**Background**
Survey teams, inspectors and search-and-rescue crews need to watch a site for about an hour from one take-off. They need a long-endurance, battery-powered camera quadcopter that one person can carry to site, assemble and fly. We are a small precision machine shop for camera supports, with three assemblers. We can pay for two small moulds, and no large ones.

**Goals**
- Fly for 60 minutes with 1.2 kg of payload, and lift up to 2 kg.
- Point the camera straight down and 20° above the horizon, pan it 140° each way and correct 30° of roll.
- Hold heading beside steel structures, where a compass is misled.
- Change the battery by hand in under a minute.
- Be ready to fly within 10 minutes of opening the case, using one hand tool at most. No lead is to be plugged by hand for the arms, battery or camera.

**Constraints**
- Volume: 120 aircraft a year.
- Cost: parts and labour below €9,000 each, without remote control and charger.
- Take-off mass: at most 16 kg with 2 kg of payload.
- Size in flight: within a 1.7 m square over the turning propellers.
- Size packed: no item longer than 600 mm.
- Ground clearance: at least 70 mm under the level camera when landed.
- Landing: survive 1 m/s of sink together with 1 m/s of sideways drift.
- Environment: outdoors, -5 to 50 °C.
- Accessories: customers' existing plates fit four M5 threads on a 176 x 84 mm rectangle under the body.
- Payload supply: 12 V and a network connection.

## Design

**What an hour in the air asks for**

I estimate 11.8 kg for the aircraft with its camera, so 13.0 kg with 1.2 kg of payload and 13.8 kg with 2 kg. Each rotor then carries 13.8 x 9.81 / 4 = 34 N in hover. For gusts and climbs I size the structure for 70 N per motor, about twice that.

Hover power falls as the propellers grow. Four 710 mm discs need about 730 W in theory at 13 kg, and I allow 1,100 W from the battery. With 500 mm propellers the aircraft would pack smaller, but the power would rise to 1,100 x 710 / 500 = 1,560 W and the same battery would last 46 minutes. The large propellers win.

The battery has 24 pouch cells, 12 in series and two in parallel: 44.4 V x 27 Ah = 1.2 kWh. Six in series would double the 25 A hover current and quadruple the loss in the same wire.

**Rotors against their motors**

In hover each motor takes 275 W at 2,300 rpm. Even without losses that is 275 / 241 = 1.14 N m, against 1.6 N m rated. Full thrust needs an estimated 2.35 N m at 3,400 rpm against a 2.5 N m peak, which is a thin margin on an estimate, so both must be measured on a thrust stand before release. The bought outrunners drive the propellers directly, and two 6802 bearings carry the thrust.

The carbon blades are bought too. They fold on 5 mm shoulder bolts between a milled 7075 hub and cap.

**Arms that fit a 600 mm case**

Arms that fold flat along the hub would stay attached. But each reaches 471 mm from its hinge to the motor's far edge, and opposite pairs would make a bundle 760 mm long. So the arms plug in. An arm is 530 mm long over its connector pins, and the hub with its booms is 538 mm.

Thrust bends the arm by 70 N x 0.427 m = 30 N m at the hub's face. The tube is 18 mm square 6061 with 1.5 mm walls. At its screw holes the nominal stress is about 75 MPa, even if the tube carries everything there alone; 6061-T6 yields at about 240 MPa. The holes' edges see up to three times the nominal stress, so the fatigue life is still to be worked out. Square stock also sets the motor upright without a jig, and is sawn and drilled cheaply.

A milled 7075 root, 40 x 22 mm, slides 52 mm into the hub. Bridges above and below take the bending with about 30 N m / 36 mm = 0.8 kN. The connector's contacts float 0.35 mm, so they stay out of the load path. A sprung lever catches the root, then an M5 cone-point screw draws it home and clamps it.

A clamp screw must not work loose in flight. Each one lies under a stud on the battery's floor, with 0.2 mm between them. A quarter turn of its 0.8 mm pitch closes that gap, so the screw can't back out in flight. Its clamping force could fade within that quarter turn; a screw-locking thread insert resists this, and has to prove it in a vibration test.

**Hub and pods**

The hub frame is milled from 6061 plate, since the four sockets must share one accurate piece. Laser-cut 5052 sheets close it above and below. Open windows over the arm levers would let rain in, so silicone rubber sheet is glued over them, and a finger presses the lever through it. The battery sits 1.3 mm above the deck, so the sheet is 0.5 mm thick. Each pod is two milled halves: the motor stands on the upper one, and the speed controller lies on the floor of the lower one, which carries its heat away. Lamps sit in the pod's sides, and one small mould makes their lenses in both colours.

**A battery that seats itself**

The battery goes on top, which leaves the underside to the camera. Nylon keepers with 3 mm lead-ins guide it onto the connector. Two latches catch it; four levers with 30° ramps then press its foam from 2 to 1.3 mm. Screws would be lighter, but they would need a tool.

The box is 158 x 206 x 103 mm. Two identical folded 1 mm shells and two 3 mm end plates form it, all laser-cut 5052. A moulded box would need a large tool. Sintered nylon liners and foam pads hold and insulate the cells.

**Camera, dampers and twist lock**

Three direct-drive motors turn pan, roll and tilt. If 0.5 kg hangs 10 mm off an axis, it asks 0.05 N m, half the 0.1 N m rating. The overhung camera loads the roll motor's two MR148 bearings with about 0.5 x 9.81 x 75 / 7.6 = 48 N each. A 684 bearing in a slim strut supports the far side of the tilt axis.

Pan arm and yoke are milled 6061. The leads run through hollow shafts and straight bores, under sintered covers.

The gimbal twists 50° into a shoe on eight silicone dampers. A 60 N wave spring presses its lobes onto their seat, three times the weight of a 2 kg payload. A tapered pin locks the twist. The damper plates are routed phenolic laminate.

**Heading beside steel**

Two satellite antennas 502 mm apart can give heading without a compass. They stand on booms left and right of the hub, between the propeller discs. At 240 booms a year, sintered nylon avoids two large moulds.

**Two legs instead of four**

Four legs would stand on every diagonal of the camera's view. Two T-shaped legs leave two diagonals free. Each has a 22 mm carbon tube, splayed 18.5°, on a 358 mm skid; the skids stand 380 mm apart. A milled tongue hooks over a bolt and a ring pin keeps it there, so the legs fit by hand. The rubber skid ends take the second small mould.

**Wiring, assembly and service**

The power board is soldered to the four arm sockets and the battery plug on the bench, then lowered into the open hub as one set. It lifts out the same way. Booms and damper mount follow, their leads plugged while the hub is open. The arms and their levers go in next; then the deck closes the hub, and carries no lead. Motor leads drop straight through a grommet in each pod's roof. The payload has its own 12 V converter, so a fault there spares the radio. An accessory beside the camera would find the shoe's 12 V contacts taken, so it has another converter and a locking outlet in the hub's floor.

**Check against the brief**

- 60 minutes with 1.2 kg: missed by 4 minutes; the power is to be tested. 1,199 Wh / 1,100 W gives 65 minutes, and I expect about 62 with radio and camera fed. That is to an empty battery, and a safe landing needs more than the 2 minutes to spare. So the flight controller is set to fly home in time to land with 10% left, which leaves 62 x 0.9 = 56 minutes.
- 2 kg payload and 16 kg take-off mass: 13.8 kg by estimate; to be weighed, and the dampers to be tested with 2 kg.
- 1.7 m square: met, 1,497 mm.
- Packed length: met, 538 mm at most. Carried by one person: not shown; it is 11.8 kg plus a case yet to be chosen.
- Camera travel: met. The stops lie at about 95° down, 35° up, 165° of pan and 47° of roll. A leg crosses the picture when the camera pans towards it, and propellers can do so when it looks up.
- Clearance: met, 85 mm with the camera level.
- Landing: to be tested. I estimate 85 N m at the leg's root; tongue, tube and bracket screws must first be calculated for it.
- Heading, and -5 to 50 °C: to be tested.
- Battery change: no tool needed; the time is to be tested.
- Readiness: one hex key for the arms; the time is to be tested. The battery must be off to reach the clamp screws.
- No hand-plugged leads: met for arms, battery and camera.
- Accessory threads: met for the pattern, missed for plates without an opening. The boom roots and their screws stand 14 mm below the hub, and the camera mount lies between the threads, so a flat plate needs spacers and an opening. Four 15 mm spacers with longer screws are to lie in the case, but aren't in the model yet. Existing plates without an opening don't fit.
- 12 V and network: met, for a payload in the shoe and for an accessory beside the camera. While the camera hangs there it takes the 12 V contacts, so an accessory draws up to 3 A from its own outlet and shares only the port's network socket. The full 36 W would cost about 2 minutes of flight.
- Two small moulds: met, for lenses and skid ends. 120 a year: open until the machining and assembly hours are added up.
- €9,000: not costed; parts and labour must be priced before release. Sawn tube, folded sheet, sintered nylon and bought motors, blades and carbon tubes serve it.

Three more weak spots remain. The hub has no rating against rain until it has passed a spray test. A quadcopter can't stay up after losing a motor, and 13 kg would come down, so the manual forbids flight over people. The fall itself stays an open hazard: the model has no parachute, and whether one fits the mass and flight time must be worked out. The battery's monitor can stop charging but not discharge; in flight it can only call for a landing.

Two more points are still open. The model that follows has neither, and can't be released until they are settled, the hub has passed its spray test and the other tests and sums above are done:

1. Find cells with more energy in the same size and mass. An hour with the landing reserve takes 27 Ah x 60 / 56 = 29 Ah, so 14.5 Ah a cell instead of 13.5 Ah.
2. Ask the buyer whether the existing plates have or may get an opening that passes the camera mount. It is 104 mm across, wider than the 84 mm between the threads.

design.py (build123d, millimetres) builds the pieces and their assembly, and ends with product, the parts list, where each made piece names the folder of its shop programs. Its other words: bodies: what moves as one, the first standing still; joins: how the copies of a body hold; joints: a tree, each at 0 in the pose drawn; stops: copies that meet at the end of a range; springs: their two ends; cables: drawn only; order: each copy with the way it comes from, and how far; show: about six seconds of the product at work; yearly: how many are made in a year; spec: the ratings, loads, sizes and flows of such a product; drives: what moves each axis; tools: tool points with their payload; balances: it walks, flies, swims or balances. Part 1 of 4:

FILE: design.py
"""Long-endurance camera quadcopter: octagonal hub, four plug-in arms, battery on top, three-axis gimbal below."""

import math
from functools import cache

from build123d import *


ADD, CUT = Mode.ADD, Mode.SUBTRACT
FRONT = Plane((0, 0, 0), (1, 0, 0), (0, -1, 0))  # sketch x, z; depth toward -y
SIDE = Plane.YZ  # sketch y, z; depth along +x

# Screws: pitch, clearance hole, countersink
PITCH = {2: 0.4, 2.5: 0.45, 3: 0.5, 4: 0.7, 5: 0.8, 6: 1}
CLEAR = {2: 2.4, 2.5: 2.9, 3: 3.4, 4: 4.5}
SINK = {2.5: 5.6, 3: 6.72}  # ISO 10642
M2_COUNTERBORE = 4.4  # DIN 974-1, for ISO 4762 heads in the milled pieces
CLINCH_HOLE = 4.2
GLUE_GAP = 0.15  # a side, round every bonded tube

# Hub; its z starts at the underside of each plate
HUB_Z = 273.5
HUB_HALF, HUB_CORNER, HUB_WALL = 114, 46, 2.5
FLOOR_T, FRAME_H, DECK_T = 2, 31, 2.5
FRAME_Z = HUB_Z + FLOOR_T
DECK_Z = FRAME_Z + FRAME_H
TOP_Z = DECK_Z + DECK_T
LEDGE_T = 8
ARMS = (45, 135, 225, 315)  # rear right, rear left, front left, front right
ENDS = (0, 180)
QUARTERS = (0, 90, 180, 270)
FACE = (2 * HUB_HALF - HUB_CORNER) / math.sqrt(2)  # from the middle to a diagonal face
ARM_Z = 290
AXIS_Z = ARM_Z - FRAME_Z

# Arm socket and root; x runs outward from the diagonal face, z from the arm's axis
ROOT_HALF, ROOT_H, ROOT_L, ROOT_PLAY = 20, 11, 52, 0.1
SOCKET_HALF, SOCKET_L, SOCKET_R = 26.5, 63, 4.2
MOUTH_ROOF, TAIL_ROOF = -8, -44.4  # where the two upper bridges end
RAIL_Y, NOSE_RAMP = 12.3, 1.5  # the roof rails' inner edges; the bevel under the root's nose
KEY_W, KEY_H = 3, 2
CLAMP_X, CLAMP_Y, CLAMP_L, CLAMP_TIP = -46, 16.3, 10, 1.25  # M5 cone point, ISO 4027
CLAMP_SEAT, CLAMP_DRAW = 5.85, 0.3  # the seat lies further out than the screw, which so draws the arm home
CLAMP_INSERT = (6.04, 5)  # the screw's wire thread insert, 1 d long, in an EG M5 thread to DIN 8140
COLLAR_HALF, COLLAR_L = 11.5, 14
PLUG_HALF, PLUG_H, PLUG_L, SOCKET_BODY = 12, 6, 14, 10
PLUG_SCREWS = [(-47.5, y) for y in (-8, 8)]
SOCKET_SCREWS = [(-58.5, y) for y in (-16.5, 16.5)]
ROOT_SCREW_X, ROOT_SCREW_Z = 7.5, 4.5
CATCH_X, CATCH_Z, CATCH_HALF, CATCH_PIN, CATCH_PIN_L = -24, 15, 6, 3, 32
HOOK_X, HOOK_Z, HOOK_PLAY = -43, 9.2, 0.3
WINDOW_END = -10  # the deck beyond it stops the lever while the arm is out
CATCH_COVER = (3, 0.5)  # the window's rubber cover: its glued rim, and its thickness, which must pass under the battery
CATCH_SPRING_X, CATCH_SPRING_Z, CATCH_SEAT = -39.5, 11.3, 5
CATCH_SPRING = dict(wire=0.4, outer=4.6, active_coils=3.5, free_length=8.7, fitted_length=5.2)
CATCH_SWING = 8.5

# Arm tube and motor pod; the pod's x runs outward from the motor's axis
MOTOR_R = 556
TUBE, TUBE_WALL, TUBE_L, TUBE_IN = 18, 1.5, 395, 26
INSERT_SIDE, INSERT_L, INSERT_THREAD, INSERT_TOP_THREAD, INSERT_FLARE = 14.6, 12, 4.5, 5.2, 0.3
POWER_WAYS, POWER_WAY_D, SIGNAL_WAY, SIGNAL_WAY_D = [(-4, 0), (4, 0)], 4.4, (0, -2.1), 3  # through the insert
POD_HALF, POD_H, POD_WALL = 26.5, 12.5, 2
POD_IN, POD_CORNER, POD_TIP, POD_COLLAR = -68, 35, 40, -86
POD_ROOF, POD_FLOOR = 3, 1.5
POD_SCREWS = [(x, s * y) for x, y in ((-62, 15), (25, 19.5)) for s in (-1, 1)]
POD_TUBE_SCREW = -77
HUMP_X, HUMP_HALF, HUMP_H, HUMP_WALL = (-65, -44.5), 7.5, 7, 2
PHASES, PHASE_D, PHASE_X = (-3.2, 0, 3.2), 2.4, -33  # the motor's leads go straight down through its base
SEAL_FLANGE = (15, 1)  # their grommet lies flush in the roof
POD_DRAINS = [(-45, 0), (28.5, 0)]
LAMP_X, LAMP_Z, LAMP_PITCH, LAMP_COUNT, LAMP_SIDE = -14, -6.2, 8.4, 6, 5.2
LAMPS = [(i - (LAMP_COUNT - 1) / 2) * LAMP_PITCH for i in range(LAMP_COUNT)]
LAMP_BOARD, LENS_DEPTH, LENS_PLATE = (56, 8, 1), 3.4, 1.2
LAMP_PADS = [(0, -1.8), (0, 1.8)]
BEZEL, BEZEL_R, BEZEL_PLAY = (50.4, 7.4, 0.5), 1.5, 0.15
ESC = (-28, 24, 13, 10)  # from, to, half width, height
ESC_TAPE = 0.5

# Rotor motor and propeller
MOTOR_D, MOTOR_H, MOTOR_BASE_D, STATOR_D, STACK = 87, 25, 72, 81, (8, 16)
SLOTS, MAGNETS = 36, 42
MOTOR_BEARING, MOTOR_BEARING_Z = (15, 24, 5), (2, 14.5)  # 6802
MOTOR_BOLTS, PROP_BOLTS, PROP_PILOT = 18, 10, 10  # radii of the screw circles; pilot diameter
PROP_R, PROP_PITCH = 355.5, 234
HINGE_R, JAW_Z, JAW_T, CAP_T, BLADE_T, WASHER_T = 28, 9.5, 3, 4, 5.6, 0.8
BLADE_Z = JAW_Z + JAW_T + WASHER_T
CAP_Z = BLADE_Z + BLADE_T + WASHER_T
PROP_BOSS, CUFF_HALF = (17, 11), 10.7
JAW_ROOT_R = 1  # the jaws bend once a turn in forward flight, so they are blended into the boss above and below
TRIM_Z, TRIM_THREAD = 5.5, 5  # the screws in the hub's flanks
PROP_SCREW_Z, BLADE_PIVOT, BLADE_SHOULDER = 11.5, 5, 12  # the shoulder ends inside the jaw, so the locknut sets the friction
PROP_ANGLES = (114.5, 75, 102, 70)
BLADE_SET = (1, -1, -2.5, 3, -1, 1, 0, 0)
BLADE_FOLD = 92.5
# radius, leading edge, trailing edge, height of the leading edge over the root's underside, thickness, steepest angle, camber in chords
BLADE_IN = [(41, 10, -10, 3.6, 3.6, 4, 0.02), (52, 13.5, -16, 4.6, 4.4, 10, 0.02), (66, 15.5, -21, 5, 4.6, 15, 0.03), (80, 17, -27, 5.2, 4.4, 18, 0.04), (94, 18, -36, 5.2, 4.2, 20, 0.045)]
BLADE_OUT = [BLADE_IN[-1], (140, 19.5, -32.5, 4.9, 3.8, 20, 0.045), (190, 19.5, -27.5, 4.4, 3.2, 20, 0.045), (240, 19.5, -22.5, 4, 2.6, 20, 0.045), (290, 19.5, -17.5, 3.6, 2.1, 20, 0.045), (336, 19, -13.5, 3.3, 1.7, 20, 0.045)]
BLADE_TIP = [BLADE_OUT[-1], (PROP_R - 0.5, 11, -12, 2.4, 1.2, 20, 0.04)]

# Battery; the pieces on an end wall lie with y up from the battery's underside and z outward
BOX_HALF, BOX_END, BOX_H, SHELL_T, END_T, SHELL_R, SEAM = 79, 103, 103, 1, 3, 1, 0.15
SHELL_END = BOX_END - END_T
SEAT, SEAT_STRIP, SEAT_X, GASKET = 1.3, (11, 120, 2), 71.5, (36, 16, 2)  # the levers squeeze the foam under the battery to 1.3
FLANGE_W, FLANGE_GAP, RELIEF = 13, 2.5, 3
END_SCREWS = [(x, z) for x in (-72, 72) for z in (22, 59, 96)]
VENTS = [(12, 17, 49, 8), (50, 17, 66, 6), (80, 17, 64, 6), (112, 24, 62, 6), (148, 56, 63, 5), (-63, 17, 27, 5)]  # x + y, from x, to x, width
STRIP = (20, 2 * (SHELL_END - GLUE_GAP), 1)
BAY_HALF, BAY_Y = 16, 85  # opening for the connectors in the floor
CELL, CELL_Y, CELL_LAYERS, CELL_TAPE, SIDE_GAP = (75, 170, 7.2), 6, 12, 0.05, 2
CELL_X, CELL_PITCH, CELL_FRONT = (CELL[0] + SIDE_GAP) / 2, CELL[2] + CELL_TAPE, CELL_Y - CELL[1] / 2
TAB_X, TAB_W, TAB_L, LINK_T = 18, 16, 3.5, 0.5
LINK_Y = CELL_FRONT - TAB_L - LINK_T
CELL_PAD, SIDE_PAD, END_PAD, PAD_R = (60, 160, 10), (80, 160, 3), (54, 70, 10), 4  # soft open-cell foam
FLOOR_PLATE, FLOOR_PAD, LINER, LINER_X = (152, 170.6, 2), (148, 158, 3), (66.5, 196, 0.5), 43.5
STACK_Z = SHELL_T + FLOOR_PLATE[2] + FLOOR_PAD[2]  # the stacks are 87 high with their tapes, and may swell 8% into the pads
LINKS = [(CELL_X + (-1) ** i * TAB_X, STACK_Z + 2 * (i + 1) * CELL_PITCH) for i in range(CELL_LAYERS // 2 - 1)]  # x and z in the right stack
BRIDGE_Z, TERMINAL = STACK_Z + CELL_PITCH, (CELL_X - TAB_X, STACK_Z + (CELL_LAYERS - 1) * CELL_PITCH)
TAB_COVER_T, TAB_COVER_RIBS, TAB_COVER_TOP = 1.5, [(3.5, 8), (31, 35), (42, 46)], 99
TAP_NOTCH, TAP_WINDOW, HOOD, RAIL = (-4.5, 5.5), (72, 83), (12.5, 31), (61.5, 64)  # a notch from its link's middle; heights of the window; x of a hood and of a rail
TAB_COVER_Y = LINK_Y - 0.5 - TAB_COVER_T
FUSE, MONITOR, MONITOR_X, BAY_Z, LEAD_X = (14, 10, 40), (52, 12, 40), 34, 30, 52  # both stand in the front bay, each in one of the main leads
END_LINER_T, END_LINER_DEPTH, LOBE_ROOM = 1.2, 6.7, 2.8
STUD, STUD_SPIGOT, STUD_PLAY = (10, 1.1), (6, 0.9), 0.2  # diameter and height of the head and the spigot
BAY_SCREWS = [(0, 31), (0, 46)]
BATTERY_SOCKET, BATTERY_STEM = (15, 6, 20), (5, 24, 51)  # half width, half depth and height; half width and heights of the stem that the screws hold
CONTACT_Y, CONTACT_X, FLOAT = -91.5, 9, 0.35  # the sockets' contacts float so far in their bores
DECK_PLUG_SCREWS = [(x, CONTACT_Y) for x in (-20, 20)]
PLUG_EAR, PLUG_FLANGE = (4.5, 4), 2  # half width and height of the frame's ears under the connector's flange
KEEPER_HALF, KEEPER_H, KEEPER_T, KEEPER_NOSE, KEEPER_NOSE_T, KEEPER_SCREW = 28.5, 19.5, 11, 26, 2.5, (20, 5.5)
KEEPER_TOP, KEEPER_SEAT = (25, 19), 16  # its height at the back and in front; the screws' heads over the deck
LEAD_IN = 3  # the keepers catch a battery that is lowered so far aside
LEVER_X, LEVER_OUT, LEVER_HALF, LEVER_L, LEVER_H, LEVER_LIFT = 37, 6, 5, 38, 13, 0.7  # the round hubs stay 0.7 behind the keepers' guide faces
LEVER_TAPER, LEVER_EDGE = 1.4, 0.5  # degrees by which the handle widens toward the end plate; its top chamfer
LOBE, LOBE_Z = (2, 17, 10.8), 10.5  # from, to, reach
LOBE_RAMP, LOBE_ANGLE, LEVER_WASHER = 1.2, 30, 0.5  # the ramp under the lobe's tip; the steel washer on the deck
LEVER_SLOTS, LEVER_SLOT_W, LEVER_SLOT_DEPTH = (10, 15.5, 21), 2.2, 1.5
LEVER_RAMP = [(25, LEVER_LIFT), (33, LOBE_Z, 3.2), (LEVER_L + 1, LOBE_Z), (LEVER_L + 1, LEVER_LIFT)]
LOBE_WINDOW = (LEVER_X - 5, LEVER_X + 20, LEVER_WASHER + LOBE_Z - SEAT, LOBE_Z + 5)  # in the end plate
LEVER_SWING = math.floor(2 * math.degrees(math.atan((LEVER_X - KEEPER_HALF) / LEVER_HALF)))  # to the keeper's corner
LATCH_Z, LATCH_T, LATCH_HALF, TONGUE_HALF = 7, 3, 18, 11.5
LATCH_PIVOT, LATCH_PIN, LATCH_PIN_L, LATCH_SWING = (66, 2.9), 2, 12, 7.2
LATCH_HOOK, HOOK_GAP = (8, 9, 13.7, 2.5), 0.9  # half width, from, to, height; it catches before the foam is squeezed
TONGUE_HOLES = [(-7, 22), (7, 22)]
GRIP_Y, GRIP_T, GRIP_EDGE = (67, 105), 4, 0.8
GRIP_SCREWS = [(x, y) for x in (-14.3, 14.3) for y in (85.3, 101)]
KNUCKLE_SCREWS, KNUCKLE_HALF = [(-7.5, 61.5), (7.5, 61.5)], 10.5
BRACKET_SCREWS, BRACKET_HALF, BRACKET_T = [(-13, 73.5), (13, 73.5)], 17, 5.5
LATCH_SPRING_Y, LATCH_SEAT = 84, (6.5, 1)
LATCH_SPRING = dict(wire=0.8, outer=6, active_coils=5, free_length=13, fitted_length=11)

# Electronics in the hub
BOARD_T, BOARD_LIFT, BOARD_REACH, BOARD_WING, BOARD_DIAGONAL = 1.6, 5, 76, 25, 65
BOARD_Z = FRAME_Z + BOARD_LIFT
BOARD_TOP = BOARD_Z + BOARD_T
BOARD_SCREWS = [(x, y) for x in (-42, 42) for y in (-42, 42)]
ARM_PAD, ARM_SIGNAL = (51, 9), 39  # along an arm's line, and across it
BATTERY_PADS = [(-CONTACT_X, -66), (CONTACT_X, -66)]
BATTERY_WIRE, ARM_WIRE = 4, 2.4  # plated holes for 10 and 14 AWG
PAYLOAD_PADS = [(-1.6, -2.2), (1.6, -2.2)]
RAIL_PLUG, RADIO_PLUG = 30, (15, 71)
CONTROLLER, GEL_T = (22, 14), 3  # half width, height
RADIO, RADIO_SCREWS = (34, 82, 108, 12), [(-39, 104), (39, 104)]
# Fittings in the bottom plate
USB, USB_SCREW, BUTTON = (21, -107), 9, (0, -91)
OUTLET, OUTLET_H, OUTLET_PAD = (-20, -91), 10, -70  # 12 V for accessories; its height in the hub, and the y where its lead plugs into the power board, which so still lifts out
RIVET_NUTS = [(x, y) for x in (-88, 88) for y in (-42, 42)]
GROMMET_HOLE, BOOM_HOLE = 12, 99
FLOOR_VENTS, PINHOLES = [(-48, -91), (48, -91)], [(-4, -107), (5, -75)]

# Booms; x from the hub's middle, z from its underside
BOOM_X, BOOM_LOW, BOOM_HIGH, BOOM_WALL, BOOM_COVER_T, BOOM_EDGE = (75, 269), -10, 12, 2.5, 2, 0.8
BOOM_ROOT_HALF, BOOM_HALF = 24, 18
BOOM_BOLTS = [(83, 0), (107, -20), (107, 20)]
BOOM_SCREWS = [(x, s * y) for x, y in ((93, 12.5), (153, 13.5), (211, 13.5), (263, 13)) for s in (-1, 1)] + [(264, 0)]
GNSS_X, GNSS_D, GNSS_H = 251, 23, 62
ROD_AT, ROD_DROP, ROD_L, ROD_SWING = (233, 5), 29.5, 113, 90
SMA, SMA_L, SMA_NUT, SMA_ROOM, SMA_DEPTH = 6.35, 9, (7.9, 1.8), (4.8, 2), 6  # 1/4-36 UNS; its nut, and the room for it in an antenna's foot, which seats on the jack's tip
JACK_HALF = 4.5
RECEIVER, RECEIVER_Z = (165, 205, 10), 2
RECEIVER_SCREWS = [(169, -6), (201, 6)]

# Legs; the bracket's origin is the hook bolt
LEGS = (45, 225)
LEG_R, LEG_Z, LEG_SPLAY, LEG_D, LEG_WALL, LEG_TOP, LEG_L = 108, 258, 18.5, 22, 1, 24, 225
SKID_Z, SKID_D, SKID_L = 13, 16, 346
LEG_REACH = (LEG_Z - SKID_Z) / math.cos(math.radians(LEG_SPLAY))
CLEVIS_HALF, TONGUE_T, CLEVIS_ROOF = 9.7, 12, 10.9
TONGUE_NECK, TONGUE_THROAT, TONGUE_NOSE = 7, -13, (19, -1.5)  # the neck's half width and where it widens, along the leg; the nose, in the clevis
GUSSET = (-24, -11)  # from the bracket's foot to its cheeks
LEG_PIN, EAR_Z = (12.5, 5), 10.6
LEG_SCREWS = [(x, y) for x in (-36, 0.7) for y in (-13, 13)]
LEG_COLLAR = 3 - LEG_TOP
LEG_SHANK = 30
TEE_H, TEE_HALF, TEE_WALL, TEE_LIP, TEE_WAIST, TEE_BLEND = 33, 23, 2.2, (0.8, 1.5), 8, 8.2
TEE_SCREW = (10.8, 6)  # its seat from the leg's axis, and over the skid's
FOOT_L, FOOT_D, FOOT_BAND, FOOT_BORE, FOOT_DEPTH = 30, 22, 26, 15.2, 24

# Damper mount and shoe
POST_L, POSTS = 48, [(x, y) for x in (-37, 37) for y in (-37, 37)]
PLATE_T, DAMPER_H, DAMPER_HOLE = 2, 16, 9
DAMPERS = [p for a in (-40, 40) for b in (-10, 10) for p in ((a, b), (b, a))]
PLATE_SCREWS = [p for a in (-47.5, 47.5) for b in (-16, 16) for p in ((a, b), (b, a))]
PLATE_HOLES = [(x, y) for x in (-21, 21) for y in (-21, 21)]
LOWER_Z = HUB_Z - POST_L - PLATE_T
UPPER_Z = LOWER_Z + PLATE_T + DAMPER_H
PORT_BOX = (24, 12)
SHOE_D, SHOE_SKIRT, SHOE_H, SHOE_RING = 48, 42, 19, 10
LUG_AT, LUG_R, LUG_T, LUG_ANGLES, TWIST = 14, 5, 3, (75, 205, 315), 50  # uneven, so that the head goes in one way only
WAVE, WAVE_H, SHIM = (29, 34.6, 0.4), 1.7, (25, 35, 1)  # the wave spring, 3.8 high when free, presses the lobes onto their seat with 60 N
SPRING_STACK = WAVE_H + 2 * SHIM[2]
SHOE_SEAT = SPRING_STACK + LUG_T
SHIM_DROP, RAMP_H, RAMP_ANGLE = 0.4, 0.8, 16  # the lower shim sinks to a ledge when the gimbal is off; the ramps lift the lobes against the spring
LOCK_ANGLE, LOCK_PIN, LOCK_TRAVEL, LOCK_TAIL = 90, 3, 3, (22, 4.5)  # behind the head and under the mount, in a tail of the shoe: its half angle, and its end below the pin
LOCK_TIP, LOCK_TAPER, LOCK_SLOT = 2.2, 2.4, (2.8, 3.4, 3)  # the pin's cone; width, height and depth of the slot in which it wedges
LOCK_LEAD, LOCK_LEAD_ANGLE = 2.8, 30  # the slope on the head's rim that pushes the pin back

# Gimbal
HEAD_D, HEAD_H, HEAD_BORE, HEAD_WEB = 33, 45.5, 25.5, 4.5
BOARD_SUNK, DRIVERS = 3.8, (8, 6)  # the controller's ledges under the rim; half width and height of its drivers
HEAD_TOP = UPPER_Z - SHOE_SEAT + LUG_T
PAN_Z = HEAD_TOP - HEAD_H
CAMERA_DROP = 77
CAMERA_Z = PAN_Z - CAMERA_DROP
DRIVE_D, DRIVE_L, DRIVE_ROOM, DRIVE_PILOT, DRIVE_BORE = 28, 20, 29, 10, 6.6
DRIVE_BEARING, DRIVE_BEARING_Z = (8, 14, 4), (4.2, 11.8)  # MR148
LOCK_H = DRIVE_L + HEAD_WEB / 2  # in the head's web
LOCK_Z = PAN_Z + LOCK_H - UPPER_Z
STOP_HALF, STOP_L, STOP_RIB = 2.3, 2.5, 1.5  # each motor's cup has a lug that reaches past the rotor's face
TILT_GROOVE = (-104, 44)
STATOR_BOLTS, ROTOR_BOLTS = 9.5, 7.5
ROLL_Y, TILT_X = 65, 21  # the faces of the roll and tilt rotors
ARM_HALF, ARM_LOW, ARM_DIP, ARM_BAR, ARM_LEG, ARM_REAR, DISC_D, DISC_T = 7, -16.5, (22, -3), 9, 78, 96, 22, 7.5
YOKE_Y, YOKE_RIGHT, YOKE_LEFT, YOKE_HALF, YOKE_INNER, YOKE_BOSS, YOKE_CUP = 54, 50, -37, 8, 39, 24, 32
ARM_BACK, YOKE_SIDE = ROLL_Y + DRIVE_L + HEAD_WEB, TILT_X + DRIVE_L + HEAD_WEB  # where the metal ends and the covers begin
SHAFT_WAY, DUCT_D, ARM_DUCT_Z, YOKE_DUCT_Y, COVER_WALL, YOKE_WELL = 7, 6.5, -11, 58.2, 1.2, 20  # straight bores for the leads
ARM_COVER_SCREWS, ARM_CAP_SCREW = [(0, -3.7), (0, -CAMERA_DROP - 12.3)], (0, -7.7)
YOKE_COVER_SCREWS = [(-12, 0), (42, -5.9), (42, 5.9)]
STRUT_T, STRUT_HALF, STRUT_SCREWS = 5.5, 6.5, [(59.5, -3.5), (59.5, 3.5)]
TILT_BEARING, TILT_SEAT = (4, 9, 4), 9  # 684, set in an H7 seat with retaining compound
CAMERA_X, CAMERA_HALF, CAMERA_CORNER, CAMERA_WALL = -7, (27.5, 42, 30.5), 5, 2
FRONT_T, FRONT_EDGE, LENS_Z, LENS_D, WINDOW_D = 4, 1.5, 6, 33, 26
HOOD_D, HOOD_H, GROOVE_PITCH = 36, 1.2, 5.5
FRONT_SCREWS = [(x, z) for x in (-21.5, 21.5) for z in (-24.5, 24.5)]
BLOCK_SCREWS = [(x, z) for x in (-12, 12) for z in (-10, 18)]


# ---------------------------------------------------------------- features

def turn(point, angle):
    c, s = math.cos(math.radians(angle)), math.sin(math.radians(angle))
    return (point[0] * c - point[1] * s, point[0] * s + point[1] * c, *point[2:])


def circle_of(radius, angles):
    return [turn((radius, 0), a) for a in angles]


def mirrored(half):
    """An outline that is symmetric about x, from its half at +y."""
    return half + [(p[0], -p[1], *p[2:]) for p in reversed(half)]


def rounded_corner(before, corner, after, r):
    """Where an arc of radius r leaves one leg of a corner, its middle, and where it meets the other."""
    u, v = (before - corner).normalized(), (after - corner).normalized()
    half = math.radians(u.get_angle(v)) / 2
    return corner + u * (r / math.tan(half)), corner + (u + v).normalized() * (r / math.sin(half) - r), corner + v * (r / math.tan(half))


def outline(points, r=0):
    """A polygon with its corners rounded by r, or by a point's third number."""
    if sum(a[0] * b[1] - a[1] * b[0] for a, b in zip(points, points[1:] + points[:1])) < 0:
        points = points[::-1]
    spots, radii = [Vector(*p[:2]) for p in points], [p[2] if len(p) > 2 else r for p in points]
    corners = [rounded_corner(spots[i - 1], p, spots[(i + 1) % len(spots)], radii[i]) if radii[i] else (p,) for i, p in enumerate(spots)]
    edges = []
    for corner, following in zip(corners, corners[1:] + corners[:1]):
        if len(corner) == 3:
            edges.append(Edge.make_three_point_arc(*corner))
        if (corner[-1] - following[0]).length > 1e-6:
            edges.append(Edge.make_line(corner[-1], following[0]))
    return Face(Wire(edges))


def pad(sketch, z0, z1, mode=ADD, on=Plane.XY):
    extrude(on.offset(z0) * sketch, amount=z1 - z0, dir=on.z_dir, mode=mode)


def block(x0, x1, y0, y1, z0, z1, r=0, mode=ADD, on=Plane.XY):
    pad(outline([(x0, y0), (x1, y0), (x1, y1), (x0, y1)], r), z0, z1, mode, on)


def boss(places, d, z0, z1, mode=ADD, on=Plane.XY):
    with Locations(*[on.location * Pos(x, y, (z0 + z1) / 2) for x, y in places]):
        Cylinder(d / 2, abs(z1 - z0), mode=mode)


def bore(places, d, z0, z1, on=Plane.XY):
    boss(places, d, z0, z1, CUT, on)


def slot(a, b, width, z0, z1, mode=CUT, on=Plane.XY):
    with BuildSketch(mode=Mode.PRIVATE) as sketch:
        with Locations(((a[0] + b[0]) / 2, (a[1] + b[1]) / 2)):
            SlotCenterToCenter(math.dist(a, b), width, rotation=math.degrees(math.atan2(b[1] - a[1], b[0] - a[0])))
    pad(sketch.sketch, z0, z1, mode, on)


def countersunk(places, m, face, back, on=Plane.XY):
    """Clearance holes from face to back, sunk at the face."""
    bore(places, CLEAR[m], face, back, on)
    sink(places, SINK[m], face, math.copysign((SINK[m] - CLEAR[m]) / 2, back - face), on)


def tapped(places, m, face, end, on=Plane.XY):
    """Blind threads from face to end; the tap drill goes two pitches further."""
    bore(places, m, face, end, on)
    bore(places, m - PITCH[m], face, end + math.copysign(2 * PITCH[m], end - face), on)


def lathe(profile, mode=ADD, on=Plane.XY):
    """Revolves (radius, z) points about the plane's normal."""
    revolve(on.location * (FRONT * outline(profile)), Axis(on.origin, on.z_dir), mode=mode)


def sink(places, d, face, depth, on=Plane.XY):
    """Cones of 90 degrees, d across at the face; a negative depth goes down."""
    with Locations(*[on.location * Pos(x, y, face) * Rot(180 * (depth < 0), 0, 0) for x, y in places]):
        Cone(d / 2, max(d / 2 - abs(depth), 0), min(abs(depth), d / 2), align=(Align.CENTER, Align.CENTER, Align.MIN), mode=CUT)


def keyhole(d, half, length, blend):
    """A circle with a bar that runs from its middle along +y, blended into it."""
    with BuildSketch(mode=Mode.PRIVATE) as sketch:
        Circle(d / 2)
        Rectangle(2 * half, length, align=(Align.CENTER, Align.MIN))
        fillet([v for v in sketch.vertices() if abs(abs(v.X) - half) < 0.001 and v.Y < d / 2], blend)
    return sketch.sketch


def sector(inner, outer, start, end):
    """Part of a ring, between two angles."""
    angles = (start, (start + end) / 2, end)
    near, far = ([Vector(*p) for p in circle_of(r, angles)] for r in (inner, outer))
    return Face(Wire([Edge.make_three_point_arc(*far), Edge.make_line(far[2], near[2]), Edge.make_three_point_arc(*near[::-1]), Edge.make_line(near[0], far[0])]))


def beside_lug(angle):
    """What is cut off the rim of a motor's cup, to leave an end stop standing at an angle."""
    return Rot(0, 0, angle) * outline(mirrored([(0, STOP_HALF), (HEAD_D, STOP_HALF), (HEAD_D, HEAD_D), (-HEAD_D, HEAD_D)]))


MID = [(0, 0)]
PROP_SCREWS = circle_of(PROP_BOLTS, (30, 150, 210, 330))
HINGES = circle_of(HINGE_R, ENDS)
MOTOR_SCREWS = circle_of(MOTOR_BOLTS, ARMS)
STATOR_SCREWS = circle_of(STATOR_BOLTS, ARMS)
ROTOR_SCREWS = circle_of(ROTOR_BOLTS, ARMS)
TILT_SCREWS = circle_of(ROTOR_BOLTS, (45, 225))
SHOE_SCREWS = circle_of(20.3, (115, 235, 350))
HEAD_SCREWS = circle_of(10.4, QUARTERS[:3])
LEVER_PIVOTS = [turn((x, -BOX_END - LEVER_OUT), a) for a in ENDS for x in (LEVER_X, -LEVER_X)]
KEEPER_SCREWS = [turn((s * KEEPER_SCREW[0], -BOX_END - KEEPER_SCREW[1]), a) for a in ENDS for s in (1, -1)]
FLOOR_SCREWS = [turn((104, y), a) for a in QUARTERS for y in (-56, 56)]
DECK_SCREWS = [turn((FACE + x, y), a) for a in ARMS for x in (-4.8, -50) for y in (-23.3, 23.3)] + circle_of(108, ENDS)
LEG_HOLES = [turn((LEG_R + x, y), a) for a in LEGS for x, y in LEG_SCREWS]
BOOM_NUTS = [turn(p, a) for a in ENDS for p in BOOM_BOLTS]
GROMMETS = MID + circle_of(BOOM_HOLE, ENDS)
USB_SCREWS = [(USB[0] + s * USB_SCREW, USB[1]) for s in (-1, 1)]
DRAINS = [turn((117.5, 5 * (i - 1.5)), a) for a in (135, 315) for i in range(4)]
TUBE_HOLES = (TUBE_IN + ROOT_SCREW_X, MOTOR_R + POD_TUBE_SCREW - FACE + TUBE_IN)
LOCK_PLANE = Plane((0, 0, 0), turn((0, 1, 0), LOCK_ANGLE), turn((1, 0, 0), LOCK_ANGLE))
HANDS = (1, -1, 1, -1)  # 1: turns anticlockwise, seen from above
CLAMP_SCREWS = [turn((FACE + CLAMP_X, hand * CLAMP_Y), a) for a, hand in zip(ARMS, HANDS)]
STUDS = [p for p in CLAMP_SCREWS if p[0] > 0]  # in each of the battery's shells
ROLL_AXIS = [(0, -CAMERA_DROP)]
ROLL_SCREWS = [(x, z - CAMERA_DROP) for x, z in STATOR_SCREWS]


# ---------------------------------------------------------------- hub

def octagon():
    return outline([turn((HUB_HALF, s * (HUB_HALF - HUB_CORNER)), a) for a in QUARTERS for s in (-1, 1)], 3)


def socket_plane(angle, z=AXIS_Z):
    return Plane(turn((FACE, 0, z), angle), turn((1, 0, 0), angle), (0, 0, 1))


def hub_room(reach, ledges=False):
    """The four bays between the sockets, each to reach either side of its middle; with the deck's ledges or without."""
    wall, corner = HUB_HALF - HUB_WALL, turn((FACE - SOCKET_L, -SOCKET_HALF), 45)
    side, points = reach + corner[0] - corner[1], []
    for a in QUARTERS:
        half = 6 if a in ENDS else LEVER_X + 5
        ledge = [(wall, -half), (wall - 8.5, -half, 3.5), (wall - 8.5, half, 3.5), (wall, half)] if ledges else []
        points += [turn(p, a) for p in [(corner[0], -corner[1], 2), (side, -reach), (wall, -reach), *ledge, (wall, reach), (side, reach), (*corner, 2)]]
    return outline(points, SOCKET_R)


def socket_room(hand):
    """An arm's socket: two upper bridges with a rail on each side between them, so that the roof guides the root all the way in, and one lower bridge."""
    half, high, top = ROOT_HALF + ROOT_PLAY, ROOT_H + ROOT_PLAY / 2, FRAME_H - AXIS_Z
    with BuildPart() as room:
        block(MOUTH_ROOF - 2 * SOCKET_R, 10, -half, half, -AXIS_Z, high, SOCKET_R)
        block(TAIL_ROOF, MOUTH_ROOF, -RAIL_Y, RAIL_Y, -high, top, SOCKET_R)
        block(TAIL_ROOF, MOUTH_ROOF, -half, half, KEY_H - ROOT_H - 0.2, high, SOCKET_R)
        block(TAIL_ROOF, MOUTH_ROOF, hand * half, -hand * (half - KEY_W), -high, high, SOCKET_R)  # leaves the key rib
        block(-ROOT_L, TAIL_ROOF + 2 * SOCKET_R, -half, half, -AXIS_Z, high, SOCKET_R)
        block(-SOCKET_L - 8, 0.5 - ROOT_L, -half, half, -PLUG_H, top, SOCKET_R)  # connector bay
        slot((CATCH_X, -CATCH_PIN_L / 2), (CATCH_X, CATCH_PIN_L / 2), CATCH_PIN + 0.1, CATCH_Z - CATCH_PIN / 2, top, ADD)
        boss(SOCKET_SCREWS, 2.5, -AXIS_Z, 0)
        boss([(CLAMP_X, hand * CLAMP_Y)], CLAMP_INSERT[0], 0, top)
    return room.part


def make_hub_frame():
    rooms = {hand: socket_room(hand) for hand in (1, -1)}
    with BuildPart() as frame:
        pad(octagon(), 0, FRAME_H)
        pad(hub_room(50.5), 0, LEDGE_T, CUT)
        pad(hub_room(64), LEDGE_T, FRAME_H - LEDGE_T, CUT)
        pad(hub_room(64, ledges=True), FRAME_H - LEDGE_T, FRAME_H, CUT)
        ledge, (half, high) = HUB_WALL + 8.5 - HUB_HALF, PLUG_EAR
        for x, y in DECK_PLUG_SCREWS:  # ears for the battery's connector
            foot = half + SOCKET_R + 0.2
            ear = [(y + 5, half, 2), (ledge, half, SOCKET_R), (ledge, foot), (ledge - 1, foot)]
            pad(outline([(x + v, u, *r) for u, v, *r in mirrored(ear)]), FRAME_H - LEDGE_T, FRAME_H - LEDGE_T + high)
        add([socket_plane(angle).location * rooms[hand] for angle, hand in zip(ARMS, HANDS)], mode=CUT)
        tapped(DECK_SCREWS[:-2], 3, FRAME_H, FRAME_H - 6.5)
        bore(DECK_SCREWS[-2:] + LEVER_PIVOTS + KEEPER_SCREWS + DECK_PLUG_SCREWS, 3, FRAME_H - LEDGE_T, FRAME_H)
        bore(FLOOR_SCREWS + LEG_HOLES, 3, 0, AXIS_Z)
    return frame.part


def lever_window(rim=0):
    """The deck's opening over an arm lever, or the same with a rim round it."""
    wide, narrow = 11 + rim, CATCH_HALF + 0.3 + rim
    return outline(mirrored([(WINDOW_END + rim, wide), (-21 - rim, wide), (-21 - rim, narrow), (-30 - rim, narrow)]), 1)


def make_deck():
    with BuildPart() as deck:
        pad(octagon(), 0, DECK_T)
        for angle in ARMS:  # window over each arm lever
            pad(lever_window(), 0, DECK_T, CUT, socket_plane(angle, 0))
        block(-15.3, 15.3, CONTACT_Y - 6.3, CONTACT_Y + 6.3, 0, DECK_T, 1, CUT)  # battery connector
        countersunk(DECK_SCREWS, 3, DECK_T, 0)
        bore(CLAMP_SCREWS, 5.6, 0, DECK_T)  # under the battery
        bore(KEEPER_SCREWS, CLEAR[3], 0, DECK_T)
        bore(LEVER_PIVOTS, 3.2, 0, DECK_T)
    return deck.part


def make_arm_lever_cover():
    """Glued down all round its window; a finger presses the lever through it."""
    rim, thick = CATCH_COVER
    with BuildPart() as cover:
        pad(lever_window(rim), 0, thick)
    return cover.part


def make_bottom_plate():
    with BuildPart() as plate:
        pad(octagon(), 0, FLOOR_T)
        bore(FLOOR_SCREWS + LEG_HOLES + POSTS, CLEAR[3], 0, FLOOR_T)
        bore(RADIO_SCREWS + USB_SCREWS, CLEAR[2.5], 0, FLOOR_T)
        bore(BOOM_NUTS + BOARD_SCREWS, CLINCH_HOLE, 0, FLOOR_T)
        bore(GROMMETS, GROMMET_HOLE, 0, FLOOR_T)
        bore(RIVET_NUTS + [BUTTON], 7, 0, FLOOR_T)
        bore([OUTLET], 8.2, 0, FLOOR_T)
        bore(DRAINS + PINHOLES, 2, 0, FLOOR_T)
        bore(FLOOR_VENTS, 3, 0, FLOOR_T)
        slot((USB[0] - 2.9, USB[1]), (USB[0] + 2.9, USB[1]), 3.6, 0, FLOOR_T)  # USB Type-C receptacle
    return plate.part


def make_arm_lever():
    """Rocker under a deck window: its hook drops in front of the root's tail bar, and a pull on the arm turns it shut."""
    hook, low = HOOK_X - CATCH_X, HOOK_Z - CATCH_Z
    with BuildPart() as lever:
        pad(outline([(hook + 0.3, low), (hook + 4, low), (hook + 7, -3.6, 2.2), (3, -3.6, 2), (15.5, -1.2), (15.5, 1.3), (12.2, 1.3, 1.6), (12.2, 3.5, 0.5), (-2, 3.5, 1.5), (-5, -1.3, 2.2), (hook, -1.3), (hook, -3.8)]), -CATCH_HALF, CATCH_HALF, on=FRONT)
        bore(MID, CATCH_PIN + 0.1, -CATCH_HALF, CATCH_HALF, FRONT)
        bore([(CATCH_SPRING_X - CATCH_X, 0)], CATCH_SEAT, CATCH_SPRING_Z - CATCH_Z, 0)
    return lever.part


def make_spring(outer, wire, fitted_length, **_):
    with BuildPart() as spring:
        boss(MID, outer, 0, fitted_length)
        bore(MID, outer - 2 * wire, 0, fitted_length)
    return spring.part


def make_arm_lever_spring():
    return make_spring(**CATCH_SPRING)


def power_board_outline():
    inner = BOARD_DIAGONAL * math.sqrt(2) - BOARD_WING - 2
    return [turn(p, a) for a in QUARTERS for p in ((inner, -BOARD_WING), (BOARD_REACH, -BOARD_WING), (BOARD_REACH, BOARD_WING), (inner, BOARD_WING))]


def make_power_board():
    with BuildPart() as board:
        pad(outline(power_board_outline(), 2), 0, BOARD_T)
        bore(BOARD_SCREWS, 3.2, 0, BOARD_T)
        bore(BATTERY_PADS, BATTERY_WIRE, 0, BOARD_T)
        bore([turn((ARM_PAD[0], s * ARM_PAD[1]), a) for a in ARMS for s in (-1, 1)], ARM_WIRE, 0, BOARD_T)
    return board.part


# ---------------------------------------------------------------- arms

def arm_root(hand):
    seat, roof, floor = TUBE / 2 + GLUE_GAP, TUBE / 2 + 0.05, 0.05 - TUBE / 2 - 2 * GLUE_GAP
    with BuildPart() as root:
        pad(outline(mirrored([(-ROOT_L, ROOT_HALF, 4.5), (0, ROOT_HALF, 2), (0, COLLAR_HALF, 4.2), (COLLAR_L, COLLAR_HALF, 1)])), -ROOT_H, ROOT_H)
        chamfer(root.edges().group_by(Axis.Z)[-1], 0.8)  # lead-in for the socket and the lever's hook
        block(-14.4, COLLAR_L + 5, -seat, seat, -ROOT_H, roof, 3.2, CUT)  # tube seat, from below at the collar
        block(-36, -8, -seat, seat, floor, ROOT_H, 3.2, CUT)  # and from above further in
        block(-37, -29, -14, 14, -ROOT_H, ROOT_H, 3.2, CUT)  # cable room
        block(-ROOT_L - 5, -30, -PLUG_HALF - 0.1, PLUG_HALF + 0.1, -ROOT_H, PLUG_H, 3.2, CUT)  # plug
        block(HOOK_X - HOOK_PLAY, -30, -9.5, 9.5, HOOK_Z, ROOT_H, 3.2, CUT)  # the lever's hook
        block(-ROOT_L - 5, -8, -hand * (ROOT_HALF - KEY_W - 0.1), -hand * (ROOT_HALF + 8), -ROOT_H, KEY_H - ROOT_H, 3.2, CUT)  # key rebate
        pad(outline([(-ROOT_L, -ROOT_H), (NOSE_RAMP - ROOT_L, -ROOT_H), (-ROOT_L, NOSE_RAMP - ROOT_H)]), -ROOT_HALF, ROOT_HALF, CUT, FRONT)  # rides onto the lower bridge
        sink([(CLAMP_X + CLAMP_DRAW, hand * CLAMP_Y)], CLAMP_SEAT, ROOT_H, -CLAMP_SEAT / 2)
        countersunk(PLUG_SCREWS, 2.5, ROOT_H, PLUG_H)
        bore([(ROOT_SCREW_X, 0)], CLEAR[2.5], 0, ROOT_H)
        bore([(ROOT_SCREW_X, s * ROOT_SCREW_Z) for s in (-1, 1)], CLEAR[2.5], -COLLAR_HALF, COLLAR_HALF, FRONT)
    return root.part


def make_arm_root_ccw():
    return arm_root(1)


def make_arm_root_cw():
    return arm_root(-1)


def make_arm_tube():
    with BuildPart() as tube:
        block(-TUBE / 2, TUBE / 2, -TUBE / 2, TUBE / 2, 0, TUBE_L, 1, on=SIDE)
        inner = TUBE / 2 - TUBE_WALL
        block(-inner, inner, -inner, inner, 0, TUBE_L, 0, CUT, SIDE)
        bore([(x, 0) for x in TUBE_HOLES], CLEAR[2.5], 0, TUBE)
        bore([(TUBE_HOLES[0], s * ROOT_SCREW_Z) for s in (-1, 1)], CLEAR[2.5], -TUBE, TUBE, FRONT)
    return tube.part


def make_tube_insert():
    """Nut block inside the tube, under a collar's screws; each lead has a smooth way of its own, clear of every thread."""
    half, top = INSERT_SIDE / 2, TUBE / 2 - TUBE_WALL
    with BuildPart() as insert:
        block(-half, half, top - INSERT_SIDE, top, -INSERT_L / 2, INSERT_L / 2, 1, on=SIDE)
        for ways, d in ((POWER_WAYS, POWER_WAY_D), ([SIGNAL_WAY], SIGNAL_WAY_D)):
            bore(ways, d, -INSERT_L / 2, INSERT_L / 2, SIDE)
            for end in (-1, 1):
                sink(ways, d + 2 * INSERT_FLARE, end * INSERT_L / 2, -end * INSERT_FLARE, SIDE)
        tapped(MID, 2.5, top, top - INSERT_TOP_THREAD)
        for side in (-1, 1):
            tapped([(0, s * ROOT_SCREW_Z) for s in (-1, 1)], 2.5, side * half, side * (half - INSERT_THREAD), FRONT)
    return insert.part


def pod_outline(collar):
    with BuildSketch(mode=Mode.PRIVATE) as sketch:
        with BuildLine():
            Polyline((POD_CORNER, POD_HALF), (POD_IN, POD_HALF), (POD_IN, -POD_HALF), (POD_CORNER, -POD_HALF))
            ThreePointArc((POD_CORNER, -POD_HALF), (POD_TIP, 0), (POD_CORNER, POD_HALF))
        make_face()
        fillet(sketch.vertices(), 7)
        if collar:
            add(outline(mirrored([(POD_IN + 5, COLLAR_HALF), (POD_COLLAR, COLLAR_HALF, 1)])))
            fillet([v for v in sketch.vertices() if abs(v.X - POD_IN) < 0.01 and abs(abs(v.Y) - COLLAR_HALF) < 0.01], 4.2)
    return sketch.sketch


def pod_half(pod, way, skin):
    """What both halves of a pod share; way is 1 above the parting and -1 below."""
    inside = POD_HALF - POD_WALL
    pad(pod_outline(False), *sorted((0, way * POD_H)))
    fillet(pod.edges().group_by(Axis.Z)[-1 if way > 0 else 0], 1)
    pad(pod_outline(True), *sorted((0, way * COLLAR_HALF)))
    pad(outline(mirrored([(-56, inside), (19, inside), (19, 14, 3), (32.5, 14)]), 4.2), *sorted((0, way * (POD_H - skin))), CUT)
    block(POD_COLLAR - 5, -50, -TUBE / 2 - GLUE_GAP, TUBE / 2 + GLUE_GAP, *sorted((0, way * (TUBE / 2 + GLUE_GAP) - GLUE_GAP)), mode=CUT)


def make_pod_top():
    with BuildPart() as top:
        pod_half(top, 1, POD_ROOF)
        pad(outline(mirrored([(HUMP_X[0], HUMP_HALF, 6), (HUMP_X[1], HUMP_HALF, 1.5)])), POD_H, POD_H + HUMP_H)
        fillet(top.edges().group_by(Axis.Z)[-1], 1)
        block(-55, HUMP_X[1] - HUMP_WALL, HUMP_WALL - HUMP_HALF, HUMP_HALF - HUMP_WALL, 0, POD_H + HUMP_H - HUMP_WALL, 3.2, CUT)
        bore([(PHASE_X, 0)], GROMMET_HOLE, 0, POD_H)
        bore([(PHASE_X, 0)], SEAL_FLANGE[0] + 0.4, POD_H - SEAL_FLANGE[1], POD_H)
        bore(MOTOR_SCREWS, CLEAR[4], 0, POD_H)
        bore([(POD_TUBE_SCREW, 0)], CLEAR[2.5], 0, POD_H)
        tapped(POD_SCREWS, 3, 0, 8.5)
    return top.part


def make_pod_base():
    with BuildPart() as base:
        pod_half(base, -1, POD_FLOOR)
        countersunk(POD_SCREWS, 3, -POD_H, 0)
        bore(POD_DRAINS, 2, -POD_H, 0)
        reach, half, deep = BEZEL[0] / 2 + BEZEL_PLAY, BEZEL[1] / 2 + BEZEL_PLAY, BEZEL[2]
        for side in (-1, 1):
            block(LAMP_X - reach, LAMP_X + reach, LAMP_Z - half, LAMP_Z + half, *sorted((side * (POD_HALF - deep), side * POD_HALF)), BEZEL_R, CUT, FRONT)
        for x in LAMPS:
            h = LAMP_SIDE / 2
            block(LAMP_X + x - h, LAMP_X + x + h, LAMP_Z - h, LAMP_Z + h, -POD_HALF, POD_HALF, 1.1, CUT, FRONT)
    return base.part


def make_lamp_lens():
    length, width, _ = LAMP_BOARD
    with BuildPart() as lens:
        block(-length / 2, length / 2, -width / 2, width / 2, -LENS_DEPTH, 0)
        block(3 - length / 2, length / 2 - 3, -width, width, -LENS_DEPTH, -LENS_PLATE, mode=CUT)  # room for the diodes
        h = LAMP_SIDE / 2 - 0.15
        for x in LAMPS:
            block(x - h, x + h, -h, h, 0, POD_WALL - 0.6, 1)
            crown = [(0, 1), (h - 0.2, 1), (h - 0.2, POD_WALL - 0.6), (h / 2, POD_WALL - 0.1, 3), (0, POD_WALL - 0.1)]
            lathe(crown, on=Plane((x, 0, 0)))
    return lens.part

def make_lamp_bezel():
    (length, width, thick), h = BEZEL, LAMP_SIDE / 2
    with BuildPart() as bezel:
        block(-length / 2, length / 2, -width / 2, width / 2, 0, thick, BEZEL_R)
        for x in LAMPS:
            block(x - h, x + h, -h, h, 0, thick, 1.1, CUT)
    return bezel.part


def make_lamp_board():
    length, width, thick = LAMP_BOARD
    with BuildPart() as board:
        block(-length / 2, length / 2, -width / 2, width / 2, 0, thick)
    return board.part


def prop_oval():
    end = HINGE_R + 8.5
    return outline([(end, -7, 6), (end, 7, 6), (0, 15.5, 90), (-end, 7, 6), (-end, -7, 6), (0, -15.5, 90)])


def make_propeller_hub():
    with BuildPart() as hub:
        block(-PROP_BOSS[0], PROP_BOSS[0], -PROP_BOSS[1], PROP_BOSS[1], 0, CAP_Z - 0.3, 5)  # its ends stop the folded blades
        pad(prop_oval(), JAW_Z, JAW_Z + JAW_T)
        fillet([edge for face in hub.faces().filter_by(Plane.XY) for foot in face.inner_wires() for edge in foot.edges()], JAW_ROOT_R)
        bore(MID, PROP_PILOT + 0.05, 0, 3)
        bore(MID, 7, 0, CAP_Z)
        bore(PROP_SCREWS, CLEAR[3], 0, CAP_Z)
        bore(PROP_SCREWS, 6, PROP_SCREW_Z, CAP_Z)
        bore(HINGES, BLADE_PIVOT + 0.1, 0, CAP_Z)
        for side in (-1, 1):  # washers under these screws balance the propeller
            tapped([(0, TRIM_Z)], 3, side * PROP_BOSS[1], side * (PROP_BOSS[1] - TRIM_THREAD), FRONT)
    return hub.part


def make_propeller_cap():
    with BuildPart() as cap:
        pad(prop_oval(), 0, CAP_T)
        chamfer(cap.edges().group_by(Axis.Z)[-1], 0.8)
        pad(outline([(22.5, -6), (22.5, 6), (0, 11.5, 60), (-22.5, 6), (-22.5, -6), (0, -11.5, 60)], 6), 0, CAP_T, CUT)
        bore(HINGES, BLADE_PIVOT + 0.1, 0, CAP_T)
        bore(HINGES, 9.5, CAP_T - 1, CAP_T)
    return cap.part


def aerofoil(radius, lead, trail, high, thick, steepest, camber):
    """A cambered section across the blade, set at the helix angle of the pitch."""
    slope = min(PROP_PITCH / (2 * math.pi * radius), math.tan(math.radians(steepest)))
    chord, spots = lead - trail, (0.03, 0.12, 0.3, 0.55, 0.8, 1)

    def point(t, side):
        half = thick * 1.3 * math.sqrt(t) * (1 - t) + 0.25 * t
        return Vector(radius - HINGE_R, lead - t * chord, high - t * chord * slope + 4 * camber * chord * t * (1 - t) + side * half)
    skin = [point(t, 1) for t in reversed(spots)] + [point(0, 0)] + [point(t, -1) for t in spots]
    return Face(Wire([Edge.make_spline(skin, parameters=list(range(len(skin)))), Edge.make_line(skin[-1], skin[0])]))


@cache
def make_blade_ccw():
    with BuildPart() as blade:
        for rows in (BLADE_IN, BLADE_OUT, BLADE_TIP):
            loft([aerofoil(*row) for row in rows])
        pad(outline(mirrored([(0, CUFF_HALF), (12, CUFF_HALF), (37, 6, 2)])), 0, BLADE_T)
        boss(MID, 2 * CUFF_HALF, 0, BLADE_T)
        bore(MID, BLADE_PIVOT + 0.1, 0, BLADE_T)
    return blade.part


def make_blade_cw():
    with BuildPart() as blade:
        add(make_blade_ccw())
        mirror(about=Plane.XZ, mode=Mode.REPLACE)
    return blade.part


# ---------------------------------------------------------------- battery

def vent_ends(total, x0, x1):
    return (x0, total - x0), (x1, total - x1)


def make_battery_shell():
    bend, inner = SHELL_R + SHELL_T, BOX_HALF - SHELL_T
    with BuildPart() as shell:
        pad(outline([(SEAM, 0), (BOX_HALF, 0, bend), (BOX_HALF, BOX_H, bend), (SEAM, BOX_H), (SEAM, BOX_H - SHELL_T), (inner, BOX_H - SHELL_T, SHELL_R), (inner, SHELL_T, SHELL_R), (SEAM, SHELL_T)]), -SHELL_END, SHELL_END, on=FRONT)
        for s in (-1, 1):
            end, tip = SHELL_END - SHELL_T, BOX_HALF - FLANGE_W
            block(BOX_HALF - FLANGE_GAP, BOX_HALF, s * (SHELL_END - RELIEF), s * SHELL_END, 0, BOX_H, mode=CUT)  # corner reliefs
            pad(outline([(inner, s * (SHELL_END - RELIEF)), (BOX_HALF, s * (SHELL_END - RELIEF)), (BOX_HALF, s * SHELL_END, bend), (tip, s * SHELL_END), (tip, s * end), (inner, s * end, SHELL_R)]), FLANGE_GAP, BOX_H - FLANGE_GAP)
            block(0, BAY_HALF, s * BAY_Y, s * SHELL_END, 0, SHELL_T, mode=CUT)
        bore([p for p in END_SCREWS if p[0] > 0], CLINCH_HOLE, -SHELL_END, SHELL_END, FRONT)
        bore(STUDS, STUD_SPIGOT[0] + STUD_PLAY, 0, SHELL_T)
        for total, x0, x1, width in VENTS:
            slot(*vent_ends(total, x0, x1), width, BOX_H - SHELL_T, BOX_H)
    return shell.part


def make_battery_end_plate():
    notch, (x0, x1, y0, y1) = KEEPER_NOSE + 0.3, LOBE_WINDOW
    with BuildPart() as plate:
        pad(outline([(notch, 0, 1), (BOX_HALF, 0), (BOX_HALF, BOX_H), (-BOX_HALF, BOX_H), (-BOX_HALF, 0), (-notch, 0, 1), (-notch, KEEPER_H + 0.5, 1), (notch, KEEPER_H + 0.5, 1)], SHELL_R + SHELL_T), -END_T, 0)
        for s in (-1, 1):  # the levers' lobes bear on the lower edges
            block(s * x0, s * x1, y0, y1, -END_T, 0, 1, CUT)
        countersunk(END_SCREWS + BAY_SCREWS, 3, 0, -END_T)
        bore(BRACKET_SCREWS, 2.5, -END_T, 0)
        bore([(0, LATCH_SPRING_Y)], LATCH_SEAT[0], -LATCH_SEAT[1], 0)
    return plate.part


def end_liner():
    """What both liners share. A tray on the end plate's inside walls off the keeper's notch and the levers' windows; its wings pass behind the
    shells' flanges and screws to the side walls, so that the corner reliefs lie outside it. Its rim is sealed to the shells."""
    t, face, back, (x0, x1, y0, y1) = END_LINER_T, -END_T, -END_T - END_LINER_DEPTH, LOBE_WINDOW
    half, wing = BOX_HALF - FLANGE_W - 0.5, BOX_HALF - SHELL_T - GLUE_GAP
    low, lid = SHELL_T + GLUE_GAP, BOX_H - SHELL_T - GLUE_GAP
    block(-half, half, low, lid - LINER[2], back, face)
    block(-wing, wing, low, lid - LINER[2], back, back + t, SHELL_R)
    block(t - half, half - t, low + t, TAB_COVER_TOP + 0.3, back, face - t, mode=CUT)
    block(-STRIP[0] / 2 - GLUE_GAP, STRIP[0] / 2 + GLUE_GAP, BOX_H - SHELL_T - STRIP[2], lid, back, face, mode=CUT)  # the lid strip lies here
    for s in (-1, 1):
        block(s * (x0 - t), s * (x1 + t), y0 - 0.3 - t, y1 + t, face - LOBE_ROOM - t, face)
        block(s * x0, s * x1, y0 - 0.3, y1, face - LOBE_ROOM, face, mode=CUT)
    block(-BAY_HALF - 3, BAY_HALF + 3, low, low + t, FLOOR_PLATE[1] / 2 + GLUE_GAP - BOX_END, face)  # covers the bay in the floor


def make_front_liner():
    (half, depth, high), (stem, z0, z1) = BATTERY_SOCKET, BATTERY_STEM
    with BuildPart() as liner:
        end_liner()
        block(-half - GLUE_GAP, half + GLUE_GAP, 0, high, -BOX_END, depth + GLUE_GAP - BOX_END - CONTACT_Y, mode=CUT)  # sealed round the connector
        block(-stem - GLUE_GAP, stem + GLUE_GAP, z0 - GLUE_GAP, z1 + GLUE_GAP, -END_T - END_LINER_T, -END_T, mode=CUT)
    return liner.part


def make_rear_liner():
    with BuildPart() as liner:
        end_liner()
        block(GLUE_GAP - BAY_HALF, BAY_HALF - GLUE_GAP, 0, SHELL_T + GLUE_GAP, FLOOR_PLATE[1] / 2 + GLUE_GAP - BOX_END, -END_T)  # fills the bay
        bore([(0, -END_T - 3)], 2, 0, -SHELL_T - 2 * END_LINER_T, FRONT)  # breather
        boss(BAY_SCREWS, 9, -END_T - END_LINER_DEPTH, -END_T)
        bore(BAY_SCREWS, 4, END_LINER_T - END_T - END_LINER_DEPTH, -END_T)
    return liner.part


def make_battery_stud():
    """Stands 0.2 over an arm clamp screw that is tight, and so keeps it from backing out."""
    (head, high), (spigot, long) = STUD, STUD_SPIGOT
    return turned((0, -long), (spigot / 2, -long), (spigot / 2, 0), (head / 2, 0), (head / 2, high), (0, high))


def make_lid_strip():
    return sheet_piece(*STRIP, 1)  # sealed to both shells, it ties them under the whole seam


def sheet_piece(width, length, thick, r):
    with BuildPart() as piece:
        block(-width / 2, width / 2, -length / 2, length / 2, 0, thick, r)
    return piece.part


def make_cell_link():
    return sheet_piece(TAB_W, 4 * CELL_PITCH - 3, LINK_T, 2)  # two pairs of cells in series


def make_bridge_link():
    return sheet_piece(2 * (CELL_X - TAB_X) + TAB_W, 2 * CELL_PITCH - 3, LINK_T, 2)  # joins the two stacks


def make_terminal_link():
    return sheet_piece(TAB_W, 2 * CELL_PITCH - 3, LINK_T, 2)


def make_floor_plate():
    return sheet_piece(*FLOOR_PLATE, PAD_R)  # spans both shells' floors, so that the cells' weight goes to the side walls


def make_lid_liner():
    return sheet_piece(*LINER, 2)  # closes the lid's slots from inside


def make_tab_cover():
    """Shuts the links in. Its sides and ribs bear on the cells' ends, its rails, hoods and ledges on the front liner, so that no tab is loaded; nothing
    reaches over the cells. Each tap passes a notch into the trunk between two ribs, and leaves by the window."""
    wall, half, low, top = TAB_COVER_T, CELL_X + CELL[0] / 2, SHELL_T + FLOOR_PLATE[2], TAB_COVER_TOP
    inside, liner, (middle, inner, outer) = TAB_COVER_Y + wall, END_LINER_T - SHELL_END, TAB_COVER_RIBS
    with BuildPart() as cover:
        block(-half, half, TAB_COVER_Y, CELL_FRONT, low, top + 1)
        block(5 - half, half - 5, inside, CELL_FRONT, low + wall, top + 1 - wall, mode=CUT)
        for s in (-1, 1):
            for x0, x1 in TAB_COVER_RIBS:
                block(s * x0, s * x1, inside, CELL_FRONT, BRIDGE_Z + CELL_PITCH + 1 if (x0, x1) == middle else low, top)
            for x, z in [*LINKS, TERMINAL, (0, BRIDGE_Z)]:
                x0, x1 = outer if x > CELL_X else inner
                block(s * x0, s * x1, inside, CELL_FRONT, z + TAP_NOTCH[0], z + TAP_NOTCH[1], mode=CUT)
            block(s * inner[1], s * outer[0], TAB_COVER_Y, inside, *TAP_WINDOW, mode=CUT)
            block(s * HOOD[0], s * HOOD[1], liner, TAB_COVER_Y, TAP_WINDOW[1], top)  # over a terminal, open outward for its lead
            block(s * (HOOD[0] + wall), s * HOOD[1], liner + wall, inside, TAP_WINDOW[1] + wall, top - wall, mode=CUT)
            block(s * RAIL[0], s * RAIL[1], liner, TAB_COVER_Y, KEEPER_H, top)
            block(s * inner[0], s * inner[1], liner, TAB_COVER_Y, BAY_Z - 5, BAY_Z)
    return cover.part


def make_seat_strip():
    return sheet_piece(*SEAT_STRIP, 2)


def make_connector_gasket():
    width, length, thick = GASKET
    with BuildPart() as gasket:  # seals round each pin, and over the deck's opening
        block(-width / 2, width / 2, -length / 2, length / 2, 0, thick, 2)
        bore(circle_of(CONTACT_X, ENDS), 6, 0, thick)
        bore([(x, 0) for x, _ in SENSE_PINS], 1.5, 0, thick)
    return gasket.part


def make_floor_pad():
    return sheet_piece(*FLOOR_PAD, PAD_R)


def make_cell_pad():
    return sheet_piece(*CELL_PAD, PAD_R)


def make_side_pad():
    return sheet_piece(*SIDE_PAD, PAD_R)


def make_end_pad():
    return sheet_piece(*END_PAD, PAD_R)
